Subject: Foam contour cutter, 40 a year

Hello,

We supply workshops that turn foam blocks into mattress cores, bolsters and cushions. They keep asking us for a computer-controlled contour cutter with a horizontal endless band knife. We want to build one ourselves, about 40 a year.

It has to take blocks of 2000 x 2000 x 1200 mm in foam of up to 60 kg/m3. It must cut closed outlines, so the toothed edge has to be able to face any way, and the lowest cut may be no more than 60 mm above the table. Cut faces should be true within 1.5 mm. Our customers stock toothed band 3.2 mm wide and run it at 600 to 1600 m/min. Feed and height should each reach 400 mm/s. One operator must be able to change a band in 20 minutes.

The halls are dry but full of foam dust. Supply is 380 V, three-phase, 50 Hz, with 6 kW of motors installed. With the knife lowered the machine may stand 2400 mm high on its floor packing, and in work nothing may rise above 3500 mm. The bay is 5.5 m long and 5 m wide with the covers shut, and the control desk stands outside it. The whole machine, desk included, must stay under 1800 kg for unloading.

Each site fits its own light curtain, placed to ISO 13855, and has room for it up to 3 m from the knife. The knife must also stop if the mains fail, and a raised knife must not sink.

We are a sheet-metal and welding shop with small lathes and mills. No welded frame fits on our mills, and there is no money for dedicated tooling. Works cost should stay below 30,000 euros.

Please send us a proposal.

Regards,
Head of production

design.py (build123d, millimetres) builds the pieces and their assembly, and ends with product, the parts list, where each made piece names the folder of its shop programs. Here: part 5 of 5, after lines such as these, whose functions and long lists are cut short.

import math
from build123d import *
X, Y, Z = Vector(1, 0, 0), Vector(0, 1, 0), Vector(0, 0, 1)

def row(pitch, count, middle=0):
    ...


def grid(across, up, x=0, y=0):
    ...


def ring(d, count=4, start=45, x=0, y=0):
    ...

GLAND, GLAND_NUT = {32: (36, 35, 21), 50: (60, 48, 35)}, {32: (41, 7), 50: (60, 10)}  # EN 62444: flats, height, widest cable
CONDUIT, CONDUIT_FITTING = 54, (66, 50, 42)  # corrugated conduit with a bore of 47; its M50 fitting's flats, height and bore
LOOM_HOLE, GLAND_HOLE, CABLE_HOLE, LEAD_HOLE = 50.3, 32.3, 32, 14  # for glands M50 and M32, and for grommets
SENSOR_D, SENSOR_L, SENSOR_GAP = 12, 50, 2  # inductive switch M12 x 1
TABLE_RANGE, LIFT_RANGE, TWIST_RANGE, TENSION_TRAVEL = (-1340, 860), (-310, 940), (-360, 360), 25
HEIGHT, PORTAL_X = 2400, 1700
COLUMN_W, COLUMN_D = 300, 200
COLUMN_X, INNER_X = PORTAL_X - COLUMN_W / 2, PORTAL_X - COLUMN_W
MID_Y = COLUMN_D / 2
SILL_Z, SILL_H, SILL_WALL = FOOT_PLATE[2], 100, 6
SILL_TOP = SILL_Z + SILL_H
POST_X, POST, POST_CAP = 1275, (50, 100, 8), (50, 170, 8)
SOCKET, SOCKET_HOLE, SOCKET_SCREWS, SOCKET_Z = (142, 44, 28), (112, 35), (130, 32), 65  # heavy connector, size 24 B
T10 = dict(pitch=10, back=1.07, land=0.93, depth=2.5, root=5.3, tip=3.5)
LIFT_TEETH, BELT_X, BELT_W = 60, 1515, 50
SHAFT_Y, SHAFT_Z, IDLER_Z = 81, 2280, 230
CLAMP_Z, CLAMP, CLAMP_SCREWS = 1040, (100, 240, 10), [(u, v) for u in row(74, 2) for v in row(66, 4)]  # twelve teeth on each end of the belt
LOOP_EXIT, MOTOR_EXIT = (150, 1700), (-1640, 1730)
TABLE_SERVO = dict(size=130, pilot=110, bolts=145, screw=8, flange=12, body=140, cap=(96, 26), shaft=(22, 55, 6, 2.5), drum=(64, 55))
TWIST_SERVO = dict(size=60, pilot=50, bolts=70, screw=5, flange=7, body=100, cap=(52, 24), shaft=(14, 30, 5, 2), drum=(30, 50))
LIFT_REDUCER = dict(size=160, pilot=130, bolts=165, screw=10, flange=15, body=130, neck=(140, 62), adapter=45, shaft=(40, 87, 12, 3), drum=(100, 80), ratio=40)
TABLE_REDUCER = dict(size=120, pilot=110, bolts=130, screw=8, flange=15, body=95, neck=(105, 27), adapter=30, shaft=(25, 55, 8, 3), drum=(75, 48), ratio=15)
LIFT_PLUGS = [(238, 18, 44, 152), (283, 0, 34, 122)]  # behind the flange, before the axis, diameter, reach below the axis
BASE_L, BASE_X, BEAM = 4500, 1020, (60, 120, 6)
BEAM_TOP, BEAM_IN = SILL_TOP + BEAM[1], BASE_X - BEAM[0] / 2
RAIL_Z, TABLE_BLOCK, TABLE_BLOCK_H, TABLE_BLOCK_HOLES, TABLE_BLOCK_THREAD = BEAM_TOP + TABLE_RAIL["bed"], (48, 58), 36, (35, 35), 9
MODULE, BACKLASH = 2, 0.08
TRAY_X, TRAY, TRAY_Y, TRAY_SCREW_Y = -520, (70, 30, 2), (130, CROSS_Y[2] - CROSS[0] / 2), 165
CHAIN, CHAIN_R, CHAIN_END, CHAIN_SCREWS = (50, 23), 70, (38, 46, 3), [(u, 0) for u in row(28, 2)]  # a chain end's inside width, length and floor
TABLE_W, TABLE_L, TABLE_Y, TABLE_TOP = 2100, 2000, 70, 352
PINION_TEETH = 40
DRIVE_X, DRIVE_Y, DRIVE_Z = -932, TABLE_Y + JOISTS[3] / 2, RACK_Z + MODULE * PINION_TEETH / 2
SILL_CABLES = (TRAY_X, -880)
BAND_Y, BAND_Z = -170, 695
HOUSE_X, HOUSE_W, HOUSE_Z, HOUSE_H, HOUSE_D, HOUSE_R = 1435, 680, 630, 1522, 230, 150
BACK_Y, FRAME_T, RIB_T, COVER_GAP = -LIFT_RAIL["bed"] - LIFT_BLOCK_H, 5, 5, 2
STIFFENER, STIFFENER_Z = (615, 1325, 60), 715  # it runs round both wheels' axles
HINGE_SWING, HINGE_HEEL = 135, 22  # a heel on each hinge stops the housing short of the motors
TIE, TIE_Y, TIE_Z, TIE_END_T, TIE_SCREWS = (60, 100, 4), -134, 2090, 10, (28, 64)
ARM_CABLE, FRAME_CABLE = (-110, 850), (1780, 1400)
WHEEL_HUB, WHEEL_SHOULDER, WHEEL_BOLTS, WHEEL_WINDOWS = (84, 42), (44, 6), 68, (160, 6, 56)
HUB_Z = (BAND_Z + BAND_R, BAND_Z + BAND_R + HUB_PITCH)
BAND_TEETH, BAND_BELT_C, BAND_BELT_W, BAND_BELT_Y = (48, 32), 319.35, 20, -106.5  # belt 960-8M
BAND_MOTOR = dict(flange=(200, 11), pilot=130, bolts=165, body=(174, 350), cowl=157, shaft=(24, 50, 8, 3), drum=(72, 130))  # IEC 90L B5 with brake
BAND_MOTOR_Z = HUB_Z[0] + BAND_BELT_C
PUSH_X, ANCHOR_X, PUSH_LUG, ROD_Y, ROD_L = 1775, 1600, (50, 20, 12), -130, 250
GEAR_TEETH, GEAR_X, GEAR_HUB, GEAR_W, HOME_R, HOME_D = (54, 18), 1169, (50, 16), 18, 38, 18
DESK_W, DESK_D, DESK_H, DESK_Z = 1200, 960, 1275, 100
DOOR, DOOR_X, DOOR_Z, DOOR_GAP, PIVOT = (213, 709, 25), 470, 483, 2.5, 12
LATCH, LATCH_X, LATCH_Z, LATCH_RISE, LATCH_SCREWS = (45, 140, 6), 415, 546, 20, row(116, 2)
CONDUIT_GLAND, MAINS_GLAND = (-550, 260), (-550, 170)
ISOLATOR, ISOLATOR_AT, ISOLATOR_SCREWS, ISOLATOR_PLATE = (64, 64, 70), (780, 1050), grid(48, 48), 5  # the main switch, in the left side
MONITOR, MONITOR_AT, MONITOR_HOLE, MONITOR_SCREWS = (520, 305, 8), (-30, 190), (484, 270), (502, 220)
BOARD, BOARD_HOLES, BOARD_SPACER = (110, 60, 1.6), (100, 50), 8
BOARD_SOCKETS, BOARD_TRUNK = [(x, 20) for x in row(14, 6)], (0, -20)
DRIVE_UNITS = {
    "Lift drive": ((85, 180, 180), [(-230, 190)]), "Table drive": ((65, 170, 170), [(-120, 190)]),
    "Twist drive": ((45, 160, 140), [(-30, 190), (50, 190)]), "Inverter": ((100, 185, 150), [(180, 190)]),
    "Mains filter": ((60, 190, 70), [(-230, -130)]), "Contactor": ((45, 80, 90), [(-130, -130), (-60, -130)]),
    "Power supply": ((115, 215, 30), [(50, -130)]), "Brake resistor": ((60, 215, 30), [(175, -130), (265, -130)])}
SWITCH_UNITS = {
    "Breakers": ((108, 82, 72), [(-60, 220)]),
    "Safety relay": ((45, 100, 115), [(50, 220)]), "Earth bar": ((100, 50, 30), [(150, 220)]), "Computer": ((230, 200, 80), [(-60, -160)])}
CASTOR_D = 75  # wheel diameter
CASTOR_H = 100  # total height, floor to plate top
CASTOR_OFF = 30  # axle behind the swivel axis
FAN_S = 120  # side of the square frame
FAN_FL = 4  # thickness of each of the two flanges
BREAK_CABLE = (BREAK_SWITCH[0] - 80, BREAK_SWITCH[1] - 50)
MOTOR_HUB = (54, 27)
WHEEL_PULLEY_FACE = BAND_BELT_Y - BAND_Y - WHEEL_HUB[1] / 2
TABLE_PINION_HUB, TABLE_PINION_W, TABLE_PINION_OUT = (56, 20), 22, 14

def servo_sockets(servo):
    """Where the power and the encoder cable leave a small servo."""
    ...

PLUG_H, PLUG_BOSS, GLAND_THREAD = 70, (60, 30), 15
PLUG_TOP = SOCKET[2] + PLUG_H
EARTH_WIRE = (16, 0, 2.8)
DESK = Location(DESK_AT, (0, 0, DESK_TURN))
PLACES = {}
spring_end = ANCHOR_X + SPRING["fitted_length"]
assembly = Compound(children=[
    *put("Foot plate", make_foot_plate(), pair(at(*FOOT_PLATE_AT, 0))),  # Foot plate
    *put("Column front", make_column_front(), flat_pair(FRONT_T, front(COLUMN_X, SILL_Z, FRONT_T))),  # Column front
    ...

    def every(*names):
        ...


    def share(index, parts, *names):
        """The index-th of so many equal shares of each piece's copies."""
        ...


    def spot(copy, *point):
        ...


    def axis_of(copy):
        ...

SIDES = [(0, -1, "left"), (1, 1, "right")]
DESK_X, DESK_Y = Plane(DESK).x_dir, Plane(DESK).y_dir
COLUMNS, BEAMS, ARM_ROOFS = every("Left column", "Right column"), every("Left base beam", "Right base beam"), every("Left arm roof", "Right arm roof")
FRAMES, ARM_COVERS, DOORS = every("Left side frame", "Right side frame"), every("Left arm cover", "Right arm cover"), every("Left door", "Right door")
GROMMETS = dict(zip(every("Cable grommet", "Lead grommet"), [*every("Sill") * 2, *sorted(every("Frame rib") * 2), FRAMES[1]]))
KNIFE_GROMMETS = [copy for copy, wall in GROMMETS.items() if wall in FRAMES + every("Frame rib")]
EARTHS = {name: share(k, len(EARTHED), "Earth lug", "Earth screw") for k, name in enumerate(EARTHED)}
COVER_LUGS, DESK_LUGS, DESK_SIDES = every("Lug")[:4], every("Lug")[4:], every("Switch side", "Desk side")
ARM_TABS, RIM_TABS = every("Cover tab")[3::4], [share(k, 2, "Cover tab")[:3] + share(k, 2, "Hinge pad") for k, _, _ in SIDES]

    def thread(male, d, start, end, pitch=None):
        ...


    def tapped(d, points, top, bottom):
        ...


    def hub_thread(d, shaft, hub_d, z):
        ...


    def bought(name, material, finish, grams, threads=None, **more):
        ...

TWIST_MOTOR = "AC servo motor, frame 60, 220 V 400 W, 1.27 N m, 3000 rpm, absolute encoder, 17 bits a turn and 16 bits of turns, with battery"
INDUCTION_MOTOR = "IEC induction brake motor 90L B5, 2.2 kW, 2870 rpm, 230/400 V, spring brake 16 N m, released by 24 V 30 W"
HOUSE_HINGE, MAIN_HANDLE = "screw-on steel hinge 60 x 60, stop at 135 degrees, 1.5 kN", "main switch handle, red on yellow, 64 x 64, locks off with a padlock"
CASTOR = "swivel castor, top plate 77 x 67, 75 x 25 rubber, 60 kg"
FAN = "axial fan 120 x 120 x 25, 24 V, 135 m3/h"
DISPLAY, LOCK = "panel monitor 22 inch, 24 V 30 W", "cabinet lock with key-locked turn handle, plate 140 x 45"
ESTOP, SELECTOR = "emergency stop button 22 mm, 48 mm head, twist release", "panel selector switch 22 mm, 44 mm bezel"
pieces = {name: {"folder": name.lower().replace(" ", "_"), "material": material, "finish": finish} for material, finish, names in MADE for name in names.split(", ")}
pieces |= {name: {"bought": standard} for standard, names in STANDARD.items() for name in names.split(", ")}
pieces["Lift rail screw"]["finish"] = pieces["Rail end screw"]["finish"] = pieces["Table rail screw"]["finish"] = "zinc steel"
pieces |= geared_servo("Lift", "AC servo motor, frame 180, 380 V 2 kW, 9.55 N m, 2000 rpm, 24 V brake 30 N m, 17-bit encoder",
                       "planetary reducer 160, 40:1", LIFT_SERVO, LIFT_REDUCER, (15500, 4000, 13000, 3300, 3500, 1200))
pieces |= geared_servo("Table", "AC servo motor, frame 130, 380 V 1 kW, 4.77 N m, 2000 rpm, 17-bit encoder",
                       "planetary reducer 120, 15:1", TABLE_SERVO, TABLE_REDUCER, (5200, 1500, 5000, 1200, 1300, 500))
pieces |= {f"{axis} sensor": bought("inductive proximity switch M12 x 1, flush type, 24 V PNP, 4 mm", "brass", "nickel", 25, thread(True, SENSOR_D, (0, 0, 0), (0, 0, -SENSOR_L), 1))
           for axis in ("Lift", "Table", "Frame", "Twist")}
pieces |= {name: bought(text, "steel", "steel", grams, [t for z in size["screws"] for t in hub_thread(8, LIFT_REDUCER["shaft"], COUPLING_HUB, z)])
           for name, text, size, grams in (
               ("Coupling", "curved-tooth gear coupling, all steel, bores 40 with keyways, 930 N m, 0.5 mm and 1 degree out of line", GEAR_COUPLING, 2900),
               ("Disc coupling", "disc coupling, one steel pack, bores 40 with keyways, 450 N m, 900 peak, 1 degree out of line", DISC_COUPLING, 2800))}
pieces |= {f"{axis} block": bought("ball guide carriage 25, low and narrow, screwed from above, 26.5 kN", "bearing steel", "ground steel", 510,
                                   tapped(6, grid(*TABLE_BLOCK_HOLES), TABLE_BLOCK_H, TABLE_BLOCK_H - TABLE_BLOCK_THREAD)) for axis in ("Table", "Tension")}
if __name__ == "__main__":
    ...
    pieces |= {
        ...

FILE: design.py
        # The lift belt is open, and its two ends butt under the clamp plate; it is drawn closed
        "Lift belt": bought("timing belt T10, 50 wide, open-ended, 4700 long, polyurethane with steel cords", "rubber", "#0b6b3a plastic", 1080, flexible=True),
        "Clamp plate": bought("toothed joining plate T10, 240 long, for both ends of a 50 mm belt", "steel", "zinc steel", 1630, tapped(8, CLAMP_SCREWS, 0, -CLAMP[2])),
        "Idler circlip": bought("shaft circlip DIN 471 25 x 1.2, groove 23.9 x 1.3", "spring steel", "blackened steel", 2, flexible=True),
        "Wheel circlip": bought("bore circlip DIN 472 52 x 2, groove 55 x 2.15", "spring steel", "blackened steel", 9, flexible=True),
        "Rack": bought("gear rack module 2, 24 x 24, 2400 long", "steel C45", "steel", 9700),
        "Table pinion": bought("spur gear module 2, 40 teeth, bore 25, keyway, hardened", "steel C45", "steel", 1000,
                               hub_thread(6, TABLE_REDUCER["shaft"], TABLE_PINION_HUB[0], TABLE_PINION_HUB[1] / 2)),
        "Mat": bought("PVC grip belting 4 mm, sold cut to size", "PVC", "#2f7553 plastic", 20000),
        "Tyre": bought("crowned polyurethane bandsaw tyre, 10 inch x 25", "TPU", "orange plastic", 70),
        # The band circulates, and its cutting run twists with the heads; it is drawn still and flat
        "Band": bought("endless toothed band knife 3.2 x 0.35, 24 teeth an inch, 10740 long", "spring steel", "blackened steel", 85, flexible=True),
        "Band belt": bought("timing belt round-tooth 8 mm, 20 wide, endless, 960 long, 120 teeth", "rubber", "black rubber", 105, flexible=True),
        "Wheel pulley": bought("timing pulley HTD 8M, 48 teeth, 20 mm belt, flange hub", "aluminium", "aluminium", 1020,
                               tapped(6, ring(WHEEL_BOLTS), WHEEL_PULLEY_FACE, WHEEL_PULLEY_FACE - 16)),
        "Motor pulley": bought("timing pulley HTD 8M, 32 teeth, 20 mm belt, bore 24, keyway", "steel", "steel", 1280,
                               hub_thread(6, BAND_MOTOR["shaft"], MOTOR_HUB[0], -(BAND_BELT_W + 6 + MOTOR_HUB[1]) / 2)),
        "Band motor": bought(INDUCTION_MOTOR, "aluminium", "grey paint", 17500), "Band motor shaft": bought(INDUCTION_MOTOR, "steel C45", "steel", 4000),
        "Twist servo": bought(TWIST_MOTOR, "aluminium", "black paint", 1050), "Twist servo shaft": bought(TWIST_MOTOR, "steel", "steel", 300),
        "Slide screw": bought("shoulder screw ISO 7379 10 x 50, M8", "steel", "blackened steel", 45, thread(True, 8, (0, 0, 0), (0, 0, -13))),
        "Pivot screw": bought("shoulder screw 5 x 6, M4", "steel", "blackened steel", 4, thread(True, 4, (0, 0, 0), (0, 0, -8))),
        "Latch": bought(LOCK, "zinc", "#7b8488 paint", 180, tapped(4, [(0, v - LATCH_RISE) for v in LATCH_SCREWS], 0, LATCH[2] - 0.8)),
        "Latch handle": bought(LOCK, "zinc", "chrome", 90, tapped(5, [(0, 0)], -10.9, -0.9)),
        "Latch tongue": bought("cranked lock tongue 68, square 8", "steel", "zinc steel", 42),
        "Tongue screw": bought("flanged button screw M5 x 8", "steel", "zinc steel", 3, thread(True, 5, (0, 0, 0), (0, 0, -8))),
        "Castor plate": bought(CASTOR, "steel", "zinc steel", 153), "Castor fork": bought(CASTOR, "steel", "zinc steel", 194),
        "Castor wheel": bought(CASTOR, "rubber", "#8b8b8e plastic", 92),
        "Monitor": bought(DISPLAY, "steel", "black paint", 4800, tapped(4, grid(*MONITOR_SCREWS), 0, 6)), "Screen": bought(DISPLAY, "glass", "#5c5d60 plastic", 400),
        "Stop button": bought(ESTOP, "zinc", "chrome", 60, thread(True, 22, (0, 0, 0), (0, 0, -14), 1.5)), "Stop button head": bought(ESTOP, "PA6", "red plastic", 20),
        "Selector": bought(SELECTOR, "zinc", "chrome", 50, thread(True, 22, (0, 0, 0), (0, 0, -14), 1.5)), "Selector knob": bought(SELECTOR, "PA6", "black plastic", 12),
        "Contact block": bought("contact block with fixing ring 22 mm, two contacts 24 V 3 A", "PA6", "black plastic", 35, thread(False, 22, (0, 0, 0), (0, 0, -14), 1.5)),
        # A gland's insert has a hole for each of its cables; it is drawn with one
        **{name: bought(f"cable gland M{d} x 1.5, long thread, with sealing insert", "PA6", "grey plastic", grams, thread(True, d, (0, 0, 0), (0, 0, -GLAND_THREAD), 1.5))
           for name, d, grams in (("Gland", 32, 33), ("Loom gland", 50, 115))},
        **{name: bought(f"lock nut M{d} x 1.5", "PA6", "grey plastic", grams, thread(False, d, (0, 0, 0), (0, 0, GLAND_NUT[d][1]), 1.5))
           for name, d, grams in (("Gland nut", 32, 6), ("Loom gland nut", 50, 14))},
        "Socket": bought("heavy connector 24 B, bulkhead housing, modular insert 500 V 16 A", "aluminium", "grey paint", 320),
        "Plug": bought("heavy connector 24 B, keyed hood with M50 entry, modular insert 500 V 16 A", "aluminium", "grey paint", 420,
                       thread(False, 50, (0, 0, PLUG_TOP), (0, 0, PLUG_TOP - GLAND_THREAD - 3), 1.5)),
        "Fan": bought(FAN, "PBT-GF30", "black plastic", 101.5), "Fan rotor": bought(FAN, "pbt, glass-filled, on a steel ring magnet", "dark grey plastic", 70),
        "Earth lug": bought("bare earth ring terminal M4 for 4 mm2", "copper", "tin", 1.4),
        **{f"{kind} grommet": bought(f"push-in rubber grommet sleeve for a {hole} mm hole in plate", "rubber", "black rubber", round(0.07 * hole, 1))
           for kind, hole in (("Cable", CABLE_HOLE), ("Lead", LEAD_HOLE))},
        "Board spacer": bought("spacer sleeve 3.2 x 6 x 8", "PA6", "white plastic", 0.2),
        "Lift drive": bought("servo drive 380 V 2 kW, 6 A, 18 A peak, safe torque off, brake output", "PC", "dark grey plastic", 2600),
        "Table drive": bought("servo drive 380 V 1 kW, 3.5 A, 10.5 A peak, safe torque off", "PC", "dark grey plastic", 1800),
        "Twist drive": bought("servo drive 220 V 400 W, 2.8 A, 9 A peak, safe torque off", "PC", "dark grey plastic", 900),
        "Inverter": bought("frequency inverter 380 V 2.2 kW, 5.5 A, safe torque off, braking chopper, brake output", "PC", "dark grey plastic", 1900),
        "Mains filter": bought("mains filter, three-phase 480 V 25 A", "steel", "zinc steel", 1100),
        "Contactor": bought("contactor 400 V 25 A, coil 24 V", "PA6", "grey plastic", 480),
        "Power supply": bought("power supply, enclosed, 220 V to 24 V 320 W", "aluminium", "aluminium", 900),
        "Brake resistor": bought("braking resistor 100 ohm 300 W with thermal cut-out", "aluminium", "aluminium", 750),
        "Isolator": bought("switch disconnector, panel mounting, four-pole 400 V 32 A, shrouded terminals", "PA6", "grey plastic", 260, tapped(4, ISOLATOR_SCREWS, 0, -8)),
        "Isolator plate": bought(MAIN_HANDLE, "PA6", "yellow plastic", 35), "Isolator knob": bought(MAIN_HANDLE, "PA6", "red plastic", 25),
        "Breakers": bought("circuit breaker block, 400 V C20 three-pole, 230 V C10 and C4", "PA6", "white plastic", 700),
        "Safety relay": bought("safety relay 24 V, three two-channel inputs, instant and 0.5 s delayed contacts, manual reset", "PA6", "yellow plastic", 350),
        "Earth bar": bought("earth terminal block, 18 ways for 6 mm2", "PA6", "green plastic", 190),
        "Computer": bought("industrial PC 24 V 45 W with four-axis motion card", "aluminium", "dark grey paint", 2800)}
    pieces |= {"Housing latch": pieces["Latch"], "Housing handle": pieces["Latch handle"], "Housing tongue screw": pieces["Tongue screw"]}

    # ---- Bodies and joints
    WHEELS = ["lower left wheel", "upper left wheel", "band", "tension wheel"]
    SLIDER = every("Tension slide", "Tension block", "Tension block screw", "Tension axle", "Push lug", "Spring rod", "Spring washer", "Spring nut", "Release nut")
    SLIDER += share(3, 4, "Axle screw", "Tracking screw", "Wheel inner ring", "Axle nut")
    KNIFE = every(
        "Lift block", "Lift block screw", "Frame rib", "Frame stiffener", "Tip plate", "Belt block", "Clamp plate", "Clamp screw", "Level lug", "Level screw", "Level nut",
        "Tie tube", "Tie end", "Tie screw", "Band guard", "Guard screw", "Cover screw", "Hinge", "Housing latch", "Housing latch screw", "Cover switch",
        "Axle pad", "Wheel axle", "Axle screw", "Wheel inner ring", "Axle nut", "Band", "Band belt", "Band motor", "Band motor bolt", "Band motor nut",
        "Tracking screw", "Tension rail", "Tension rail screw", "Tension rail nut", "Slide screw", "Slide nut", "Spring anchor", "Tension spring", "Frame sensor", "Frame sensor nut",
        "Head box", "Head box screw", "Head box dowel", "Head box diamond pin", "Head bush", "Bush pin", "Servo bracket", "Bracket screw",
        "Twist servo", "Twist servo screw", "Twist sensor", "Twist sensor nut") + share(1, 3, "Sensor board", "Board spacer", "Board screw")
    KNIFE += KNIFE_GROMMETS + share(0, 2, "Hinge screw", "Interlock screw") + ["Loom gland-3", "Loom gland nut-3"] + EARTHS["knife frame"]
    bodies = {
        "frame": ["Sill-1"],
        "table": every("Table end", "Table side", "Joist", "Block pad", "Corner pad", "Block shim", "Table block", "Table block screw", "Wiper", "Wiper screw",
                       "Deck", "Deck screw", "Mat", "Table dog", "Drive hanger", "Hanger screw", "Table reducer", "Table reducer adapter", "Table reducer screw",
                       "Table servo", "Table servo screw", "Tapped pad") + share(1, 2, "Chain anchor", "Chain end", "Chain screw") + EARTHS["table"],
        "knife frame": FRAMES + ARM_COVERS + ARM_ROOFS + ARM_TABS + COVER_LUGS + [copy for copy in KNIFE if copy not in SLIDER],
        "tension slide": SLIDER}
    joints = [
        {"name": "table", "type": "slide", "on": "frame", "moves": "table", "at": (0, TABLE_Y, RAIL_Z + TABLE_BLOCK_H), "axis": Y, "range": TABLE_RANGE},
        {"name": "lift", "type": "slide", "on": "frame", "moves": "knife frame", "at": (0, BACK_Y, CLAMP_Z), "axis": Z, "range": LIFT_RANGE},
        {"name": "tension", "type": "slide", "on": "knife frame", "moves": "tension slide", "at": spot("Tension block-1"), "axis": X, "range": (-TENSION_TRAVEL, 0)}]

    def hinge(name, carrier, copies, axis=None, **more):
        """A body that turns about its first copy's own axis."""
        bodies[name] = copies
        joints.append({"name": name, "type": "hinge", "on": carrier, "moves": name, "at": spot(copies[0]), "axis": axis_of(copies[0]) if axis is None else axis, **more})

    hinge("table pinion", "table", every("Table pinion", "Table pinion screw", "Table reducer output"), -X)
    hinge("table rotor", "table", every("Table servo shaft", "Table reducer input"), -X)
    hinge("cross shaft", "frame", every("Cross shaft", "Shaft end", "Drive stub", "Stub shaft", "Key", "Lift pulley", "Lift pulley screw", "Coupling", "Coupling key", "Coupling screw",
                                        "Disc coupling", "Disc coupling screw", "Stub inner ring", "Flange unit inner ring", "Grub screw", "Lift reducer output"), -X)
    hinge("lift rotor", "frame", every("Lift servo shaft", "Lift reducer input"), -X)
    hinge("band rotor", "knife frame", every("Motor pulley", "Motor pulley screw", "Band motor shaft"))
    hinge("main switch", "frame", every("Isolator knob"))
    for k, name in enumerate(WHEELS):
        hinge(name, "tension slide" if k == 3 else "knife frame", share(k, 4, "Band wheel", "Tyre", "Wheel outer ring", "Wheel circlip"))
        hinge(f"castor {k + 1}", "frame", share(k, 4, "Castor fork"))
        hinge(f"castor wheel {k + 1}", f"castor {k + 1}", share(k, 4, "Castor wheel"), DESK_X, at=spot(f"Castor wheel-{k + 1}", -CASTOR_OFF, 0, CASTOR_D / 2 - CASTOR_H))
    bodies["band"] += every("Wheel pulley", "Wheel pulley screw")
    for k, sign, side in SIDES:
        hinge(f"{side} fan", "frame", share(k, 2, "Fan rotor"))
        hinge(f"{side} idler", "frame", share(k, 2, "Lift idler", "Idler outer ring"), -X)
        hinge(f"{side} twist", "knife frame", share(k, 2, "Spindle", "Roller holder", "Twist gear", "Spindle screw", "Roller pin", "Keeper screw", "Roller washer", "Roller inner ring"), X, range=TWIST_RANGE)
        hinge(f"{side} twist rotor", "knife frame", share(k, 2, "Twist pinion", "Twist pinion screw", "Twist servo shaft"), X)
        for copy in share(k, 2, "Roller"):
            hinge(copy.lower().replace("-", " "), f"{side} twist", [copy])
        hinge(f"{side} door", "frame", [DOORS[k], *share(k, 2, "Latch", "Latch screw"), *share(k, 3, "Earth tab"), *EARTHS[f"{side} door"]], Z * sign,
              at=spot(share(k, 2, "Pivot screw")[0]), range=(0, 100), after={f"{side} latch": 90})
        # The lock turns a quarter turn between stops of its own, and its spring holds it there
        hinge(f"{side} latch", f"{side} door", share(k, 2, "Latch handle", "Latch tongue", "Tongue screw"), DESK_Y * -sign)
        locks = [f"{side} {level} lock" for level in ("lower", "upper")]
        for n, name in enumerate(locks):
            hinge(name, "knife frame", share(2 * k + n, 4, "Housing handle", "Housing tongue", "Housing tongue screw"))
        housing = share(k, 2, "Hinge leaf", "Housing front", "Housing rim", "Hub cap", "Hub ring", "Hub screw", "Cover actuator")
        hinge(f"{side} housing", "knife frame", housing + RIM_TABS[k] + share(2 + k, 4, "Hinge screw", "Interlock screw"), range=(0, HINGE_SWING), after=dict.fromkeys(locks, 90))

    def joined(copies, bases, how="weld"):
        """Shares the copies out evenly among the bases."""
        copies, bases = [every(v) if isinstance(v, str) else v for v in (copies, bases)]
        return [[copy, bases[k * len(bases) // len(copies)], how] for k, copy in enumerate(copies)]

    def bridging(copies, bases):
        return [[copy, base, "weld"] for copy in copies for base in bases]

    # Frames are MIG welded, covers and desk TIG welded and ground flush.
    joins = [
        *joined(COLUMNS, "Column front"), *joined(COLUMNS, "Foot plate"), *joined("Column front", "Foot plate"), *joined("Column cap", COLUMNS),
        *joined("Gearbox pad", "Left column"), *joined("Idler cheek", "Column front"), *joined("Lift stop", "Column front"), *joined(COLUMNS, "Sill"),
        *joined("Foot plate", "Sill"), *joined("Rail post", "Sill"), *joined("Post cap", "Rail post"), *joined(every("Top beam end", "Rail pad"), "Top beam"),
        *bridging(every("Bulkhead"), ["Column front-2", "Right column-1", "Column cap-2"]), *joined("Board pad", ["Column front-2"]), *joined("Shaft end", "Cross shaft"),
        *bridging(every("Drive bulkhead"), ["Column front-1", "Left column-1", "Column cap-1"]),
        *joined(every("End stop", "Switch bracket"), "Left base beam"), *joined("Chain tray", ["Cross tube-3"]), *joined("Chain anchor", ["Chain tray-1", "Joist-4"]),
        *bridging(every("Cross tube"), BEAMS), *joined("Foot cap", BEAMS), *joined("Foot", "Foot cap"), *joined("Sole", "Foot"), *joined("Base cleat", BEAMS),
        *bridging(every("Table end", "Joist"), every("Table side")), *joined("Block pad", "Table side"), *joined("Corner pad", "Table side"), *joined("Table dog", "Drive hanger"),
        *joined("Tapped pad", ["Joist-3", "Joist-4"]),
        *joined("Frame rib", FRAMES), *joined("Frame stiffener", FRAMES), *joined("Frame stiffener", "Frame rib"),
        *joined("Tip plate", FRAMES), *joined("Axle pad", FRAMES), *joined("Spring anchor", "Right side frame"),
        *joined("Level lug", FRAMES), *joined("Push lug", "Tension slide"), *joined("Tie end", "Tie tube"),
        *joined("Housing front", "Housing rim"), *joined(sum(RIM_TABS, []), "Housing rim"), *joined(ARM_TABS, ARM_COVERS), *joined(ARM_ROOFS, ARM_COVERS),
        *joined(COVER_LUGS[::2], ARM_COVERS), *joined(COVER_LUGS[1::2], ARM_ROOFS),
        *joined(every("Knee well", "Switch side", "Desk side", "Desk back", "Pedestal front"), "Desk floor"), *bridging(every("Desk top", "Desk back"), DESK_SIDES),
        *joined("Pedestal front", DESK_SIDES), *joined("Pedestal front", "Knee well"), *joined(DESK_LUGS + every("Door stop"), "Knee well"), *joined("Pivot lug", "Pedestal front"),
        *joined("Pivot lug", DESK_SIDES), *joined("Earth tab", DOORS + every("Rear cover")),
        *joined("Stub inner ring", "Drive stub", "press"), *joined("Bush pin", "Head box", "press"), *joined("Roller pin", "Roller holder", "press"),
        *joined("Head box dowel", "Head box", "press"), *joined("Head box diamond pin", "Head box", "press"),
        *joined([copy for k, _, _ in SIDES for copy in share(k, 2, "Roller inner ring")[:3]], "Roller pin", "press"),
        *joined("Table rail bed", BEAMS, "glue"), *joined("Lift rail bed", [copy for k, _, _ in SIDES for copy in share(k, 2, "Column front", "Rail post")], "glue"),
        *joined("Idler outer ring", "Lift idler", "press"), *joined("Wheel outer ring", "Band wheel", "press"),
        *joined("Plug", "Socket", "press"),  # the socket's two levers latch the hood
        *joined("Selector knob", "Selector", "press"), *joined("Screen", "Monitor", "glue"),  # both come fitted in their units, and the knob turns
        *joined("Deck", "Mat", "glue"),  # peelable tape: the mat rolls back, and the left deck lifts off the table's drive
        *joined("Tyre", "Band wheel", "glue"), *[[copy, wall, "press"] for copy, wall in GROMMETS.items()]]

    # ---- Order of assembly
    def step(copies, way=None, travel=0, *then):
        copies = every(copies) if copies in list(PLACES) else [copies] if isinstance(copies, str) else copies
        if way is None:
            return [{"put": copies}]
        return [{"put": copies, "path": [way * travel, *then]} if then else {"put": copies, "from": way, "travel": travel}]

    def axial(copies, travel=60, *then):
        """Each copy comes along its own z, or against it if travel is negative."""
        ways = {}
        for copy in every(copies) if isinstance(copies, str) else copies:
            ways.setdefault(tuple(round(v, 6) for v in axis_of(copy) * math.copysign(1, travel)), []).append(copy)
        return [s for way, same in ways.items() for s in step(same, Vector(way), abs(travel), *then)]

    def group(name, *steps):
        return [{"group": name, "steps": sum(steps, [])}]

    def earthing(name, *then):
        return [s for copy in EARTHS[name] for s in axial([copy], 60, *then)]

    def roller(n, way):
        return step(share(n, 8, "Roller inner ring", "Roller"), way, 50) + step(share(n, 8, "Roller washer"), way, 50)

    order = []
    for k, sign, side in SIDES:
        order += group(
            f"{side} column", step(share(k, 2, "Column front")), step(share(k, 2, "Idler cheek"), Y, 50), step(share(k, 2, "Lift stop"), -Y, 50),
            (step("Drive bulkhead", Y, 50) + group("padded column", step("Left column"), step("Gearbox pad", -Y, 200)) + step("@padded column", Y, 200)) if sign < 0
            else step(every("Bulkhead", "Board pad"), Y, 50) + step("Right column", Y, 200),
            step(share(k, 2, "Column cap"), Z, 50), step(share(k, 2, "Foot plate"), -Z, 50))
    order += step("Sill") + step("@left column", -X, 300) + step("@right column", X, 300) + step("Rail post", Z, 50) + step("Post cap", Z, 50)
    order += group("base", step("Left base beam"), step(every("Cross tube", "End stop", "Switch bracket"), X, 50), step("Right base beam", X, 50), step("Base cleat", Z, 150),
                   step("Chain tray", Z, 150), step("Chain anchor-1", -Z, 50), step("Foot cap", -Z, 50), step("Foot", -Z, 50), step("Sole", -Z, 50))
    order += step("@base", Z, 2500) + axial(every("Cleat screw", "Tray screw"))
    order += group("top beam", step("Top beam"), step("Rail pad-1", -X, 150), step("Rail pad-2", X, 150), step("Top beam end-1", -X, 50), step("Top beam end-2", X, 50))
    order += step("Post shim", Z, 50) + step("@top beam", Z, 250) + step("Top beam shim", Z, 250)
    order += axial("Top beam washer", 100, Z * -150, Y * 250) + axial("Top beam bolt", 100, Z * -150, Y * 250) + axial("Post screw")
    order += [{"put": every("Table rail bed", "Lift rail bed"), "in_place": "poured"}]
    order += axial("Rack", 30, Z * 200, Y * -BASE_L)
    for name in ("Table rail", "Table rail screw", "Rack screw", "Lift rail", "Lift rail screw", "Rail end screw", "Lift buffer", "Lift buffer nut",
                 "Table buffer", "Table sensor", "Table sensor nut"):
        order += axial(name)
    order += axial("Table buffer nut", 20, X * 80) + axial([copy for copy in GROMMETS if copy not in KNIFE_GROMMETS], 12)
    order += axial(["Chain end-1", "Loom gland-1", "Loom gland-2"]) + axial(share(0, 2, "Chain screw")) + earthing("base")
    order += axial(["Loom gland nut-1"], 20, X * 60 + Z * 150, Y * 100) + axial(["Loom gland nut-2"], 80, Z * 150, Y * 150)

    # The keys are numbered from the left. A bar carries each top pulley until its stub goes through it
    order += group("cross shaft", step("Cross shaft"), axial("Shaft end", 80), axial(every("Coupling key")[2:4]), axial("Disc coupling", 80),
                   step("Coupling key-2", -X, 60), step("Coupling key-5", X, 60), axial("Stub shaft"), axial([f"Disc coupling screw-{n}" for n in (1, 3, 4)]))
    order += group("drive stub", step("Drive stub"), axial(every("Stub inner ring", "Stub outer ring"), 80), axial(["Key-1", "Coupling key-1"]), axial("Coupling"))
    for k, sign, side in SIDES[::-1]:
        out = X * sign
        order += step("@cross shaft", -X, 3400) * (sign < 0) + step(share(k, 3, "Flange unit", "Flange unit outer ring", "Flange unit inner ring"), out, 60, Y * 250)
        order += axial(share(k, 2, "Flange unit bolt"), 90, Y * 250) + step(share(k, 2, "Lift pulley"), Y, 20, (Y - Z) * 10, Z * -100, Y * 300)
        inner, outer, clips = [share(k, 2, name) for name in ("Idler inner ring", "Idler outer ring", "Idler circlip")]
        order += group(f"{side} idler", step(share(k, 2, "Lift idler")), step([inner[0], outer[0]], -out, 30), step([inner[1], outer[1]], out, 30),
                       step(share(k, 2, "Idler axle"), out, 150), step(clips[0], -out, 80), step(clips[1], out, 80))
        order += step(f"@{side} idler", Z, 12, Y * 12 + Z * 10, Y * 18, Z * 90, out * 35, Y * 300)
        order += step(share(k, 2, "Draw nut"), Y, 90, out * 35, Y * 100) + step(share(k, 2, "Draw screw"), Z, 180, out * 35, Y * 200)
        order += [s for copy in share(k, 2, "Draw lock nut") for s in step(copy, -Z, 30, X * ((sign * BELT_X - spot(copy).X) / 4), Y * 200)]
    order += step("Bearing plate", Y, 250) + axial("Bearing plate washer", 40, Y * 250) + axial("Bearing plate bolt", 45, Y * 250)
    order += step("@drive stub", -X, 400) + step("Key-2", X, 105, Y * 200) + axial(every("Lift pulley screw") + ["Disc coupling screw-2"], 120)
    order += step(share(2, 3, "Flange unit", "Flange unit outer ring", "Flange unit inner ring"), X, 58, Z * -140, X * -30, Y * 250) + axial("Bulkhead bolt", 52, Y * 250)
    order += axial("Grub screw", 15, Y * 200) + axial("Lift sensor", -250) + axial("Lift sensor nut", -250)
    order += [{"put": every("Lift belt"), "in_place": "threaded"}]
    order += step(every("Lift reducer", "Lift reducer adapter", "Lift reducer output", "Lift reducer input"), -X, 120) + axial("Coupling screw", 120)
    for copy in every("Lift reducer screw"):
        order += axial([copy], 40, Z * math.copysign(120, spot(copy).Z - SHAFT_Z))
    order += step(every("Lift servo", "Lift servo shaft"), -X, 100) + axial("Lift servo screw", 300)
    for name in ("Board spacer", "Sensor board", "Board screw"):
        order += axial(share(0, 3, name), COLUMN_D)
    order += earthing("portal", Y * COLUMN_D) + axial("Socket") + axial("Socket screw") + axial("Plug") + axial(["Conduit fitting-2"]) + axial("Hatch") + axial("Hatch screw")

    order += group("table", step("Table side-1"), step(every("Table end", "Joist"), X, 100), step("Table side-2", X, 100),
                   step(every("Block pad", "Corner pad", "Tapped pad") + ["Chain anchor-2"], -Z, 80),
                   step("Wiper", -Z, 60), axial("Wiper screw", 30), axial(["Chain end-2"]), axial(share(1, 2, "Chain screw")), earthing("table"))
    order += step("Table block", -Y, 3300) + axial("Block shim", 30) + step("@table", Z, 40, Y * -3300) + axial("Table block screw", 100)
    order += group("table drive", step("Drive hanger"), axial("Table dog", -30),
                   step(every("Table reducer", "Table reducer adapter", "Table reducer output", "Table reducer input"), X, 80),
                   *[axial([copy], 35, Z * math.copysign(60, spot(copy).Z - DRIVE_Z)) for copy in every("Table reducer screw")],
                   step(every("Table servo", "Table servo shaft"), X, 80), axial("Table servo screw", 180), axial("Table pinion"), axial("Table pinion screw"))
    order += step("@table drive", Z, 200) + axial("Hanger screw", 40, Z * 200) + axial("Deck") + axial("Deck screw") + axial("Mat")

    order += step("Lift block", Z, 1800)
    for k, sign, side in SIDES:
        welded = share(k, 2, "Frame rib", "Tip plate") + (every("Axle pad")[:2] if sign < 0 else ["Axle pad-3", "Spring anchor-1"])
        order += step(share(k, 2, "Clamp plate"), X * -sign, 100, Y * -100) + step(share(k, 2, "Belt block"), -Y, 80)
        order += group(f"{side} side frame", step(FRAMES[k]), step(welded, -Y, 50), step(share(k, 2, "Frame stiffener"), -Y, 250), step(share(k, 2, "Level lug"), Y, 50),
                       axial(share(k, 2, "Level nut")), axial(share(k, 2, "Level screw"))) + step(f"@{side} side frame", -Y, 100)
    order += axial("Lift block screw") + axial("Clamp screw", 80)
    order += group("tie beam", step("Tie tube"), axial("Tie end")) + step("@tie beam", -Y, 250) + axial("Tie screw")
    order += group("tensioner", step("Tension slide"), step("Push lug", -Y, 50), step("Spring rod", -X, 30), *[step(copy, -X, ROD_L) for copy in every("Spring nut", "Spring washer", "Tension spring")])
    order += axial("Tension rail") + axial("Tension rail screw") + axial("Tension rail nut") + step("Tension block", X, 130, Y * -100)
    order += step("@tensioner", X, 68, Y * -150) + axial(every("Tension block screw", "Slide screw")) + axial("Slide nut") + axial("Release nut", 40)
    order += axial(every("Wheel axle", "Tension axle")) + axial("Axle screw") + axial("Tracking screw")
    order += step(every("Band motor", "Band motor shaft"), Y, 80) + axial("Band motor bolt") + axial("Motor pulley") + axial("Motor pulley screw")
    for copy in every("Band motor nut"):
        order += axial([copy], 20, Z * math.copysign(80, spot(copy).Z - BAND_MOTOR_Z), X * 300)
    for k, name in enumerate(WHEELS):
        bearings = zip(share(k, 4, "Wheel inner ring"), share(k, 4, "Wheel outer ring"))
        order += group(f"wheel {k + 1}", step(share(k, 4, "Band wheel")), step(share(k, 4, "Tyre"), -Y, 50), *[step(list(rings), -Y, 50) for rings in bearings],
                       step(share(k, 4, "Wheel circlip"), -Y, 30), step("Wheel pulley", Y, 30) + axial("Wheel pulley screw", 70) if name == "band" else [])
        order += step(f"@wheel {k + 1}", -Y, 250)
    order += axial("Axle nut") + [{"put": every("Band belt"), "in_place": "threaded"}]
    for k, sign, side in SIDES:
        out = X * sign
        rollers = [roller(4 * k + n, -out) + axial([pin]) for n, pin in enumerate(share(k, 2, "Roller pin"))]
        order += group(f"{side} head", step(share(k, 2, "Head box")), axial(share(k, 2, "Bush pin"), -20), axial(share(k, 2, "Head bush"), -40),
                       axial(share(k, 2, "Head box dowel", "Head box diamond pin"), -30),
                       step(share(k, 2, "Spindle"), out, 150), step(share(k, 2, "Twist gear"), out, 50), axial(share(k, 2, "Spindle screw")[1:]))
        order += step(f"@{side} head", -Y, 10, out * 30, Y * -200) + axial(share(k, 2, "Head box screw"))
        order += group(f"{side} holder", step(share(k, 2, "Roller holder")), *rollers[::-1]) + step(f"@{side} holder", -out, 60)
        order += axial(share(k, 2, "Spindle screw")[:1], 20, out * -100)
        order += group(f"{side} twist drive", step(share(k, 2, "Twist servo", "Twist servo shaft")), step(share(k, 2, "Twist pinion"), -out, 50),
                       axial(share(k, 2, "Twist pinion screw")), step(share(k, 2, "Servo bracket"), -out, 60), axial(share(k, 2, "Twist servo screw"), 140),
                       axial(share(k, 2, "Twist sensor")), axial(share(k, 2, "Twist sensor nut"), -60))
        order += step(f"@{side} twist drive", Z, 150) + axial(share(k, 2, "Bracket screw"))
    order += step("Band", -Y, 150)
    for k, sign, side in SIDES:  # the roller before the teeth is screwed in behind the band
        order += roller(4 * k + 3, -Y) + axial(share(k, 2, "Keeper screw"))
    for name in ("Board spacer", "Sensor board", "Board screw"):
        order += axial(share(1, 3, name))
    order += axial(["Loom gland-3"]) + axial(["Loom gland nut-3"]) + earthing("knife frame")
    order += axial(KNIFE_GROMMETS, 20, Y * -HOUSE_D) + axial("Frame sensor", -60) + axial("Frame sensor nut", -60) + step("Band guard", Z, 150) + axial("Guard screw", 30)
    order += axial("Cover switch") + axial(share(0, 2, "Interlock screw")) + axial(every("Housing latch", "Housing handle"), 30) + axial("Housing latch screw")
    order += axial("Housing tongue", -30) + axial("Housing tongue screw", 30)
    for k, sign, side in SIDES:
        order += group(f"{side} arm cover", step(ARM_COVERS[k]), step(ARM_ROOFS[k], Y, 30), step([*COVER_LUGS[2 * k:2 * k + 2], ARM_TABS[k]], Y, 30))
        order += step(f"@{side} arm cover", -Y, 260)
        order += group(f"{side} housing", step(share(k, 2, "Housing rim")), step(share(k, 2, "Housing front"), -Y, 30), step(RIM_TABS[k], Y, 30),
                       axial(share(k, 2, "Cover actuator")), axial(share(2 + k, 4, "Interlock screw")),
                       axial(share(k, 2, "Hub cap")), step(share(k, 2, "Hub ring"), Y, 250), axial(share(k, 2, "Hub screw")))
        order += step(f"@{side} housing", X * sign, 40, Y * -260)
    order += axial("Cover screw", 30) + step(every("Hinge", "Hinge leaf"), Y, 30) + axial("Hinge screw", 30)

    desk = (step("Knee well") + axial(DESK_LUGS + every("Door stop")) + step("Desk floor", -Z, 30)
            + [s for k, _, side in SIDES for s in group(f"{side} door frame", step(share(k, 2, "Pedestal front")), step(share(k, 2, "Pivot lug"), DESK_Y, 30))
               + step(f"@{side} door frame", -DESK_Y, 60)]
            + step("Desk back", DESK_Y, 30) + step("Switch side", -DESK_X, 30) + step("Desk top", DESK_X, 1250) + step("Desk side", DESK_X, 30))
    desk += step(every("Castor plate", "Castor fork", "Castor wheel"), -Z, 30)
    for side in (0, 1):
        desk += axial(every("Castor screw")[side::2], 17, DESK_X * (50 - 100 * side), Z * -100)
        desk += axial(share(side, 2, "Castor nut"), 60, DESK_X * (160 - 320 * side), DESK_Y * DESK_D)
    desk += earthing("desk", DESK_Y * 250)
    desk += axial(every("Monitor", "Screen")) + axial("Monitor screw") + axial(every("Stop button", "Stop button head", "Selector", "Selector knob"))
    desk += axial("Contact block", -60, DESK_X * -60, DESK_Y * 400) + axial(["Gland-1", "Conduit fitting-1"]) + axial(["Gland nut-1", "Loom gland nut-4"], 30, DESK_X * 150, DESK_Y * 200)
    desk += axial("Isolator", -150, DESK_Y * 300) + axial(every("Isolator plate", "Isolator knob")) + axial("Isolator screw")
    for k, sign, side in SIDES:
        desk += group(f"{side} door", step(DOORS[k]), axial(share(k, 3, "Earth tab")), earthing(f"{side} door"),
                      axial(share(k, 2, "Latch", "Latch handle")), axial(share(k, 2, "Latch screw"))) + step(f"@{side} door", -DESK_Y, 60)
        way_in = (DESK_Y * 60, DESK_X * (-100 * sign), DESK_Y * DESK_D)
        desk += step(share(k, 2, "Pivot washer"), DESK_Y, 20, Z * 10, *way_in) + axial(share(k, 2, "Pivot screw"), 30, *way_in)
    desk += axial("Latch tongue", -DESK_D) + axial("Tongue screw", DESK_D)
    desk += group("switchgear", step("Switch plate"), axial(every(*SWITCH_UNITS)), axial("Switch plate screw", 130), earthing("switch plate"),
                  *[axial(share(2, 3, name)) for name in ("Board spacer", "Sensor board", "Board screw")]) + step("@switchgear", DESK_Y, 950)
    desk += group("drives", step("Drive plate"), axial(every(*DRIVE_UNITS)), axial("Drive plate screw", 200), earthing("drive plate"))
    desk += step("@drives", DESK_Y, 450) + axial("Plate screw")
    desk += group("rear cover", step("Rear cover"), axial(share(2, 3, "Earth tab")), earthing("rear cover"), axial(every("Fan", "Fan rotor")),
                  *[step(share(k, 4, "Fan nut"), DESK_X * way, 30) for k, way in enumerate((-1, 1, -1, 1))], axial("Fan screw"))
    desk += step("@rear cover", DESK_Y, 60) + axial("Rear cover screw")
    order += group("desk", desk) + step("@desk", DESK_Y, 300)

    # ---- Cables
    # 380 V three-phase, 20 A: gland, isolator, breakers, filter and two contactors in series, to the lift drive (6 A), table drive (3.5 A) and inverter (5.5 A).
    # 220 V, one phase and neutral: 10 A from the contactors to the twist drives (2.8 A each), and 4 A from the breakers to the power supply.
    # 24 V, 13 A: from the power supply to computer, monitor, fans, safety relay, contactor coils, the drives' logic, the lift brake (1.1 A), the band brake (1.3 A)
    # and the three sensor boards, 9 A in all.
    # Earth, 4 mm2: from the mains to the earth bar, and from there to portal, base, table, knife frame, desk, plates, doors and rear cover, each at its own screw.
    # Motors: lift servo and its brake on the lift drive, 4 x 2.5 + 2 x 0.75 mm2; table servo on the table drive, chain cable 4 x 1; band motor on the inverter, 4 x 1.5,
    # and its brake 2 x 0.75; twist servos on the twist drives, 4 x 0.75. Lift drive and inverter each have a braking resistor. Each encoder has a shielded cable
    # to its drive; the twist encoders count whole turns with the power off, so the home switches only check them. All fill a third of the floor conduit.
    # Sensors: table home and limits, lift home and limits go to the column's board; twist homes and band-break switch to the knife frame's;
    # the selectors to the desk's; the boards go to the computer's motion card.
    # Stop circuit: the stop button, the two cover switches in series on a cable of their own, and the site's light curtain each have a two-channel input of the
    # safety relay. Its instant contacts take torque off the inverter, cut the band brake's 24 V and order the servos' quick stop; 0.5 s later it drops both
    # contactors, takes torque off the servos and lets the lift brake close. The last selector resets it.
    # The band brake, 24 N m at the wheel on 0.105 kg m2, stops the knife from 1800 m/min in 1 s, also when the mains fail.
    # The cutting run lies open, so the site's curtain stands 2.7 m from it (ISO 13855).
    # The table's cables lie in an energy chain, and the knife frame's hang in a free loop between two glands.
    # The chain's links are drawn as a sleeve, and the ties that hold the fixed runs are left out
    def cable(d, *stretches, finish="black rubber"):
        """A stretch is a body and corners on it; the corners are rounded to 3.5 diameters."""
        corners = [(body, Vector(p)) for body, *points in stretches for p in points]
        ways = [(b - a).normalized() for (_, a), (_, b) in zip(corners, corners[1:])]
        through = [[corners[0][0], corners[0][1], ways[0]]]
        for (body, corner), before, after in zip(corners[1:], ways, ways[1:]):
            reach = 3.5 * d * math.tan(math.radians(before.get_angle(after)) / 2)
            through += [[body, corner - before * reach, before], [body, corner + after * reach, after]] if reach > 0.5 else [[body, corner, after]]
        return {"d": d, "finish": finish, "through": through + [[corners[-1][0], corners[-1][1], ways[-1]]]}

    def loom(lane, points, pitch=8.5):
        """One of nine lanes that lie side by side along the same way."""
        offset = Vector([(0, 0, 0), (1, -1, 0), (1, 0, -1), (0, 1, -1), (-1, 1, 0), (-1, 0, 1), (0, -1, 1), (1, 1, 1), (-1, -1, -1)][lane]) * pitch
        return [Vector(p) + offset for p in points]

    def lead(copy, point, way, length):
        """A terminal on a copy, and the corner before it."""
        return [spot(copy, *point), spot(copy, *(Vector(point) + way * length))]

    def sensor_lead(copy, length=18):
        return lead(copy, (0, 0, -SENSOR_L), -Z, length)

    def board_lead(number, socket, length):
        return lead(f"Sensor board-{number}", (*socket, BOARD[2]), Z, length)

    def from_socket(points):
        return [Vector(points[0].X, COLUMN_D - 14, points[0].Z), *points]

    def earth_lead(name):
        """Out of the lug's barrel, and up from its face."""
        points = lead(EARTHS[name][0], EARTH_WIRE, X, 20)
        return [*points, points[1] + axis_of(EARTHS[name][0]) * 60]

    SILL_MID, YELLOW = SILL_Z + SILL_H / 2, "yellow plastic"
    cables = []
    for lane, d, (back, before, plug_d, reach) in zip((5, 2), (12, 8), LIFT_PLUGS):
        x, z = MOTOR_EXIT
        way = loom(lane, [(1508, MID_Y, SILL_MID + 10), (x, MID_Y, SILL_MID + 10), (x, MID_Y, z), (x, 292, z), (x, 292, SHAFT_Z)], 6)
        plug = spot("Lift servo-1", 12 - reach, before - 0.36 * plug_d, -back)
        cables.append(cable(d, ("frame", *from_socket(way), *[(plug.X + 55, COLUMN_D - 10, level) for level in (way[-1].Z, plug.Z + 15)], plug)))

    chain_low, chain_high = [spot(copy, 0, 0, CHAIN[1] / 2) for copy in every("Chain end")]

    def to_tray(u, v, z):
        """Along the sill, and up to z; u and v are the cable's place in the grommet."""
        x, y = TRAY_X + u, MID_Y + v
        return [*from_socket([Vector(1540 - 1.2 * u, y, SILL_MID - 12)]), (x, y, SILL_MID - 12), (x, y, z)]

    def chain_bend(u):
        """It lies so far back that the chain still reaches the table at the rear end of the travel."""
        middle = (chain_low + chain_high) / 2 + Vector(u, (TABLE_RANGE[1] - TABLE_RANGE[0]) / 4 + 40, 0)
        return [["table", middle + out * CHAIN_R, way] for out, way in ((-Z, Y), (Y, Z), (Z, -Y))]

    def to_table(d, u, *rest, **more):
        fixed = cable(d, ("frame", *to_tray(u, -3, chain_low.Z), chain_low + X * u), **more)
        moving = cable(d, ("table", chain_high + X * u, chain_high + Vector(u, -70, 0), *rest))
        return {**fixed, "through": fixed["through"] + chain_bend(u) + moving["through"]}

    mouth = Y * (CHAIN_END[1] / 2)
    cables.append({"d": CHAIN[1], "finish": "black plastic", "through": [["frame", chain_low + mouth, Y], *chain_bend(0), ["table", chain_high + mouth, -Y]]})
    for u, point in zip((2, -6), servo_sockets(TABLE_SERVO)):
        end = spot("Table servo-1", *point)
        cables.append(to_table(8, u, (end.X, chain_high.Y - 70, end.Z), end))
    table_earth = earth_lead("table")
    cables.append(to_table(4, 8, table_earth[2] - Y * 70, *table_earth[::-1], finish=YELLOW))
    base_earth = earth_lead("base")
    cables.append(cable(4, ("frame", *to_tray(6, -9, base_earth[2].Z), *base_earth[::-1]), finish=YELLOW))
    cables.append(cable(4, ("frame", *earth_lead("portal"), (1630, 150, 120), *from_socket([Vector(1598, 150, SOCKET_Z + 12)])[::-1]), finish=YELLOW))
    for k, copy in enumerate(every("Table sensor")):
        start, end, x = sensor_lead(copy, 16), board_lead(1, BOARD_SOCKETS[5 - k], 40 + 7 * k), 8 + 5 * k - BEAM_IN
        back = math.copysign(1, start[1].Y)
        beside_beam = [(x, start[1].Y - 50 * back, start[1].Z), (x, start[1].Y - 120 * back, 135), (x, MID_Y + 150 * back, 135)]
        way = loom(2 * k + 1, [(SILL_CABLES[1], MID_Y + 80 * back, 135), (SILL_CABLES[1], MID_Y, 135), (SILL_CABLES[1], MID_Y, 92), (-700, 120, 82), (1452, 118, 82), (1452, 175, 82), (1452, 175, 400)], 3.2)
        cables.append(cable(4, ("frame", *start, *beside_beam, *way, (way[-1].X, end[1].Y, end[1].Z), *end[::-1])))
    for k, copy in enumerate(every("Lift sensor")):
        start, end = sensor_lead(copy, 40 + 7 * k), board_lead(1, BOARD_SOCKETS[k], 65 + 7 * k)
        cables.append(cable(4, ("frame", *start, *end[::-1])))
    trunk = board_lead(1, BOARD_TRUNK, 110)
    cables.append(cable(7, ("frame", *from_socket([Vector(1562, 160, SOCKET_Z + 10)]), (1562, 162, 400), *trunk[::-1])))

    def to_knife(lane, d, *rest, inside=True, **more):
        """Up the right column, round the hanging loop, and through the side frame."""
        (x, z), (exit_y, exit_z) = FRAME_CABLE, LOOP_EXIT
        fixed = loom(lane, [(1585, 120, SOCKET_Z), (1665, 120, SOCKET_Z), (1640, exit_y, exit_z), (x, exit_y, exit_z), (x, exit_y, exit_z - 60)])
        moving = loom(lane, [(x, exit_y, 1120), (x, 0, 1120), (x, 0, z)] + [(x, TIE_Y - 10, z)] * inside)
        return cable(d, ("frame", *from_socket(fixed)), ("knife frame", *moving, *rest), **more)

    def across(lane):
        """Through the tie tube, and down the left housing."""
        return loom(lane, [(1485, TIE_Y, 1700), (1485, TIE_Y, TIE_Z), (-1560, TIE_Y, TIE_Z), (-1560, TIE_Y, 1000)], 5.5)

    def into_arm(lane, sign, x):
        return loom(lane, [(sign * 1560, *ARM_CABLE), (x, *ARM_CABLE)], 5.5)

    cables.append(to_knife(5, 10, *lead("Band motor-1", (134, 0, -111), X, 110)[::-1], inside=False))
    cables.append(to_knife(7, 5, *lead("Band motor-1", (134, 25, -111), X, 125)[::-1], inside=False))
    cables.append(to_knife(0, 4, *earth_lead("knife frame")[::-1], finish=YELLOW))
    cables.append(to_knife(4, 7, *board_lead(2, BOARD_TRUNK, 40)[::-1]))
    for k, sign, _ in SIDES:
        for lane, point in enumerate(servo_sockets(TWIST_SERVO)):
            end = lead(f"Twist servo-{k + 1}", point, Y, 28)
            cables.append(to_knife([(1, 6), (2, 3)][k][lane], 6, *across(3 * lane + 1) * (sign < 0), *into_arm(3 * lane + 1, sign, end[1].X), *end[::-1]))
        start, end = sensor_lead(f"Twist sensor-{k + 1}", 135), board_lead(2, BOARD_SOCKETS[k], 30 + 10 * k)
        cables.append(cable(4, ("knife frame", *start, *into_arm(2, sign, start[1].X)[::-1], *across(2)[::-1] * (sign < 0), *end[::-1])))
    start, end, (x, z) = sensor_lead("Frame sensor-1"), board_lead(2, BOARD_SOCKETS[2], 60), BREAK_CABLE
    cables.append(cable(4, ("knife frame", *start, (x, start[1].Y, z), (x, TIE_Y, z), *end[::-1])))

    def switch_lead(number, end):
        """Out of one end of a cover switch, and forward past the stiffener."""
        points = lead(f"Cover switch-{number}", (13 * end, 0, 11), X * end, 45)
        return [*points, *[(points[1].X, TIE_Y, z) for z in (points[1].Z, STIFFENER_Z + 80)]]

    cables.append(cable(6, ("knife frame", *switch_lead(1, 1), *across(5)[::-1], *switch_lead(2, -1)[::-1])))
    cables.append(to_knife(8, 6, *switch_lead(2, 1)[::-1]))

    def terminal(copy, end, slot=0):
        """The top or the bottom terminal of an electric unit, led out to its plate's wiring level."""
        name = copy.rpartition("-")[0]
        (_, h, d), _ = {**DRIVE_UNITS, **SWITCH_UNITS}[name]
        return lead(copy, (10 * slot, end * (h - 15) / 2, d - 12), Z, (250 if name in DRIVE_UNITS else 170) - d + 8 * slot)

    def wire(d, start, end, *between, **more):
        return cable(d, ("frame", *start, *[(DESK * Pos(*p)).position for p in between], *end[::-1]), **more)

    def contact(number):
        return lead(f"Contact block-{number}", (0, 0, -46), -Z, 40)

    def mains(end, slot=0):
        return lead("Isolator-1", (10 * slot, end * ISOLATOR[1] / 2, -ISOLATOR[2] / 2), Y * end, 90)

    def corner(z):
        return 510, 800, z

    cables += [
        wire(18, [spot("Gland-1", 0, 0, 100), spot("Gland-1", 0, 0, ISOLATOR_AT[0] - DESK_D)], mains(-1)),
        wire(10, mains(1), terminal("Breakers-1", 1), (-300, 860, 1200), (560, 860, 1200), (560, 560, 800)),
        wire(10, terminal("Breakers-1", -1, -2), terminal("Mains filter-1", -1), corner(330)),
        wire(10, terminal("Mains filter-1", 1), terminal("Contactor-1", 1)), wire(8, terminal("Contactor-1", -1), terminal("Contactor-2", -1)),
        wire(6, terminal("Breakers-1", -1, 3), terminal("Power supply-1", -1), corner(240)), wire(6, terminal("Lift drive-1", -1, 3), terminal("Brake resistor-1", 1)),
        wire(6, terminal("Inverter-1", -1, 3), terminal("Brake resistor-2", 1)),
        wire(5, terminal("Power supply-1", 1, -3), terminal("Computer-1", 1, -3), corner(480)), wire(5, terminal("Power supply-1", 1, 3), terminal("Safety relay-1", -1, 0.5), corner(560)),
        wire(5, terminal("Safety relay-1", -1, -0.5), terminal("Contactor-1", 1, 1.5), corner(600)), wire(4, terminal("Contactor-1", -1, 1.5), terminal("Contactor-2", -1, 1.5)),
        wire(5, contact(7), terminal("Safety relay-1", 1), (500, 720, 860)), wire(5, board_lead(3, BOARD_TRUNK, 100), terminal("Computer-1", 1, -6)),
        wire(7, lead("Monitor-1", (180, -100, -45), -Z, 60), terminal("Computer-1", 1, 5), (545, 740, 840))]
    cables += [wire(4, contact(k + 1), board_lead(3, socket, 190 + 6 * k), (540 + 6 * k, 700, 880)) for k, socket in enumerate(BOARD_SOCKETS)]
    cables += [wire(3, terminal("Power supply-1", 1, k), lead(copy, (0, -FAN_S / 2, FAN_FL / 2), -Y, 40)) for k, copy in enumerate(every("Fan"))]
    cables += [wire(5, terminal("Power supply-1", 1, -2), lead("Monitor-1", (-180, -100, -45), -Z, 180)), wire(4, contact(6), terminal("Safety relay-1", 1, 0.5), (520, 720, 860))]
    outlet, left_corner = [spot("Conduit fitting-1", 0, 0, z) for z in (0, -80)], (-480, 800, 260)
    to_drive_plate, to_left_door = [corner(720), (-60, 830, 860)], [corner(140), (-480, 800, 140), (-480, 300, DOOR_Z)]
    for k, (name, *between) in enumerate([["switch plate"], ["drive plate", *to_drive_plate], ["desk"], ["left door", *to_left_door], ["right door", (560, 250, 600)], ["rear cover", corner(690)]]):
        cables.append(wire(4, terminal("Earth bar-1", -1, k - 3), earth_lead(name), *between, finish=YELLOW))
    cables += [wire(4, terminal("Earth bar-1", 1, -3), mains(1, 2), (575, 560, 820), (575, 880, 1215), (-300, 880, 1215), finish=YELLOW),
               wire(4, terminal("Earth bar-1", 1), terminal("Mains filter-1", -1, 2), corner(400), finish=YELLOW),
               wire(4, terminal("Earth bar-1", 1, 3), outlet, corner(200), left_corner, finish=YELLOW)]
    for k, copy in enumerate(every("Lift drive", "Table drive", "Twist drive", "Inverter")):
        cables += [wire(7, terminal("Contactor-2", 1, 0.8 * (k - 2)), terminal(copy, 1, -1)), wire(9, terminal(copy, -1), outlet, left_corner),
                   wire(5, terminal("Computer-1", 1, k - 1), terminal(copy, 1, 1), corner(830 + 8 * k)),
                   wire(4, terminal("Safety relay-1", 1, -0.5), terminal(copy, 1), corner(780 + 6 * k)), wire(5, terminal("Power supply-1", 1, 2), terminal(copy, -1, -1.5))]
    cables += [wire(7, terminal("Computer-1", -1), outlet, corner(170), left_corner), wire(6, terminal("Safety relay-1", -1), outlet, corner(220), left_corner)]
    # The band brake's 24 V passes the safety relay and the inverter's brake output.
    cables += [wire(5, terminal("Safety relay-1", -1, 1.5), terminal("Inverter-1", -1, -4), corner(580)), wire(5, terminal("Inverter-1", -1, -3), outlet, left_corner)]
    lane_x, low, high = (BASE_X + POST_X) / 2, CONDUIT / 2 + 1, SILL_TOP + CONDUIT / 2 + 5
    off_desk = (DESK * Pos(CONDUIT_GLAND[0], DESK_D + 750, low)).position
    to_column = [(1200, -420, low), *[(lane_x, y, high) for y in row(COLUMN_D + 120, 2, MID_Y)], (lane_x, 480, low), (lane_x, 780, low), (COLUMN_X, 780, SOCKET_Z)]
    cables.append(cable(CONDUIT, ("frame", *lead("Conduit fitting-1", (0, 0, CONDUIT_FITTING[1]), Z, 200), off_desk, *to_column,
                                  spot("Conduit fitting-2", 0, 0, CONDUIT_FITTING[1])), finish="#d4d4d6 plastic"))
    # In the conduit the cables are drawn as one bundle, from the desk to the plug's contacts
    cables.append({"d": 32, "finish": "black rubber", "through": [["frame", outlet[0], DESK_Y], *cables[-1]["through"], ["frame", spot("Socket-1", 0, 0, SOCKET[2]), -Y]]})

    CONTOUR = [(-620, -150), (-420, -150), (-20, 500), (230, 500), (630, -150), (780, -150)]
    poses = [(*CONTOUR[0], 0, 0.9)]
    for start, end in zip(CONTOUR, CONTOUR[1:]):
        twist = round(math.degrees(math.atan2(start[1] - end[1], end[0] - start[0])))
        poses += [(*start, twist, 0.2)] * (twist != poses[-1][2]) + [(*end, twist, 1.3 if twist else 0.5)]
    poses.append((0, 0, 0, 1.9))
    product = {
        "name": "Horizontal endless-knife CNC foam contour cutter",
        "yearly": 40,
        "pieces": pieces, "bodies": bodies, "joins": joins, "joints": joints,
        "stops": [{"joint": "table", "at": end, "between": [f"Table dog-{k + 1}", f"Table buffer-{k + 1}"]} for k, end in enumerate(TABLE_RANGE)]
        + [{"joint": "lift", "at": end, "between": ["Belt block-1", f"Lift buffer-{k + 1}"]} for k, end in enumerate(LIFT_RANGE)]
        + [{"joint": "tension", "at": -TENSION_TRAVEL, "between": ["Tension slide-1", "Slide screw-1"]}, {"joint": "tension", "at": 0, "between": ["Tyre-4", "Band-1"]}]
        + [{"joint": f"{side} housing", "at": 0, "between": [RIM_TABS[k][0], FRAMES[k]]} for k, _, side in SIDES]
        + [{"joint": f"{side} housing", "at": HINGE_SWING, "between": share(2 * k, 4, "Hinge leaf", "Hinge")} for k, _, side in SIDES]
        + [{"joint": f"{side} door", "at": 0, "between": [DOORS[k], f"Door stop-{k + 1}"]} for k, _, side in SIDES],
        "couples": [
            {"follows": "table pinion", "drive": "table", "ratio": 360 / (math.pi * MODULE * PINION_TEETH), "between": ["Table pinion-1", "Rack-1"]},
            {"follows": "table rotor", "drive": "table pinion", "ratio": TABLE_REDUCER["ratio"], "between": every("Table reducer input", "Table reducer output"), "unit": True},
            {"follows": "cross shaft", "drive": "lift", "ratio": 360 / (LIFT_TEETH * T10["pitch"]), "between": ["Lift pulley-1", "Clamp plate-1"], "belt": "Lift belt-1"},
            {"follows": "lift rotor", "drive": "cross shaft", "ratio": LIFT_REDUCER["ratio"], "between": every("Lift reducer input", "Lift reducer output"), "unit": True},
            *[{"follows": f"{side} idler", "drive": "cross shaft", "between": share(k, 2, "Lift idler", "Lift pulley"), "belt": f"Lift belt-{k + 1}"} for k, _, side in SIDES],
            *[{"follows": f"{side} twist rotor", "drive": f"{side} twist", "ratio": -GEAR_TEETH[0] / GEAR_TEETH[1], "between": share(k, 2, "Twist pinion", "Twist gear")} for k, _, side in SIDES],
            {"follows": "band rotor", "drive": "band", "between": every("Motor pulley", "Wheel pulley"), "belt": "Band belt-1"},
            *[{"follows": name, "drive": "band", "between": [f"Tyre-{k + 1}", "Tyre-3"], "belt": "Band-1"} for k, name in enumerate(WHEELS) if name != "band"]],
        "bends": [["Band-1", copy] for k, _, _ in SIDES for copy in share(k, 2, "Roller")[:2]],  # the side rollers twist the band
        "springs": [{"copy": "Tension spring-1", "from": ["knife frame", (ANCHOR_X, ROD_Y, HUB_Z[1])], "to": ["tension slide", (spring_end, ROD_Y, HUB_Z[1])]}],
        # Table: 4.77 N m x 15 x 0.94 / 40 mm. Lift: 9.55 N m x 40 x 0.94 / 95.5 mm. Twist: 1.27 N m x 3 x 0.95. Band: 7.3 N m x 1.5 x 0.97, 1800 m/min at 58 Hz.
        "drives": [
            {"joint": "table", "by": every("Table servo", "Table servo shaft"), "rated": 1680, "peak": 5000, "speed": 500},
            {"joint": "lift", "by": every("Lift servo", "Lift servo shaft"), "rated": 3760, "peak": 9400, "speed": 500, "brake": True},
            *[{"joint": f"{side} twist", "by": share(k, 2, "Twist servo", "Twist servo shaft"), "rated": 3.6, "peak": 10.8, "speed": 720} for k, _, side in SIDES],
            {"joint": "band", "by": every("Band motor", "Band motor shaft"), "rated": 10.6, "peak": 16, "speed": 13200, "brake": True}],
        "tools": [{"on": "Roller holder-2", "at": (0, BAND_Y, BAND_Z), "payload_kg": 0}, {"on": "Mat-1", "at": (0, TABLE_Y, TABLE_TOP), "payload_kg": 290}],
        "carries": [{"on": ["Mat-1"], "newtons": 2850}],
        "cables": cables,
        "order": order,
        "show": [{"move": {"table": table, "lift": lift, "left twist": twist, "right twist": twist, "band": round(720 * sum(pose[3] for pose in poses[:k + 1]))}, "seconds": seconds}
                 for k, (table, lift, twist, seconds) in enumerate(poses)],
        "spec": {"grams": 1566000, "volts": 380, "watts": 6000, "size": [None, None, HEIGHT]},
    }
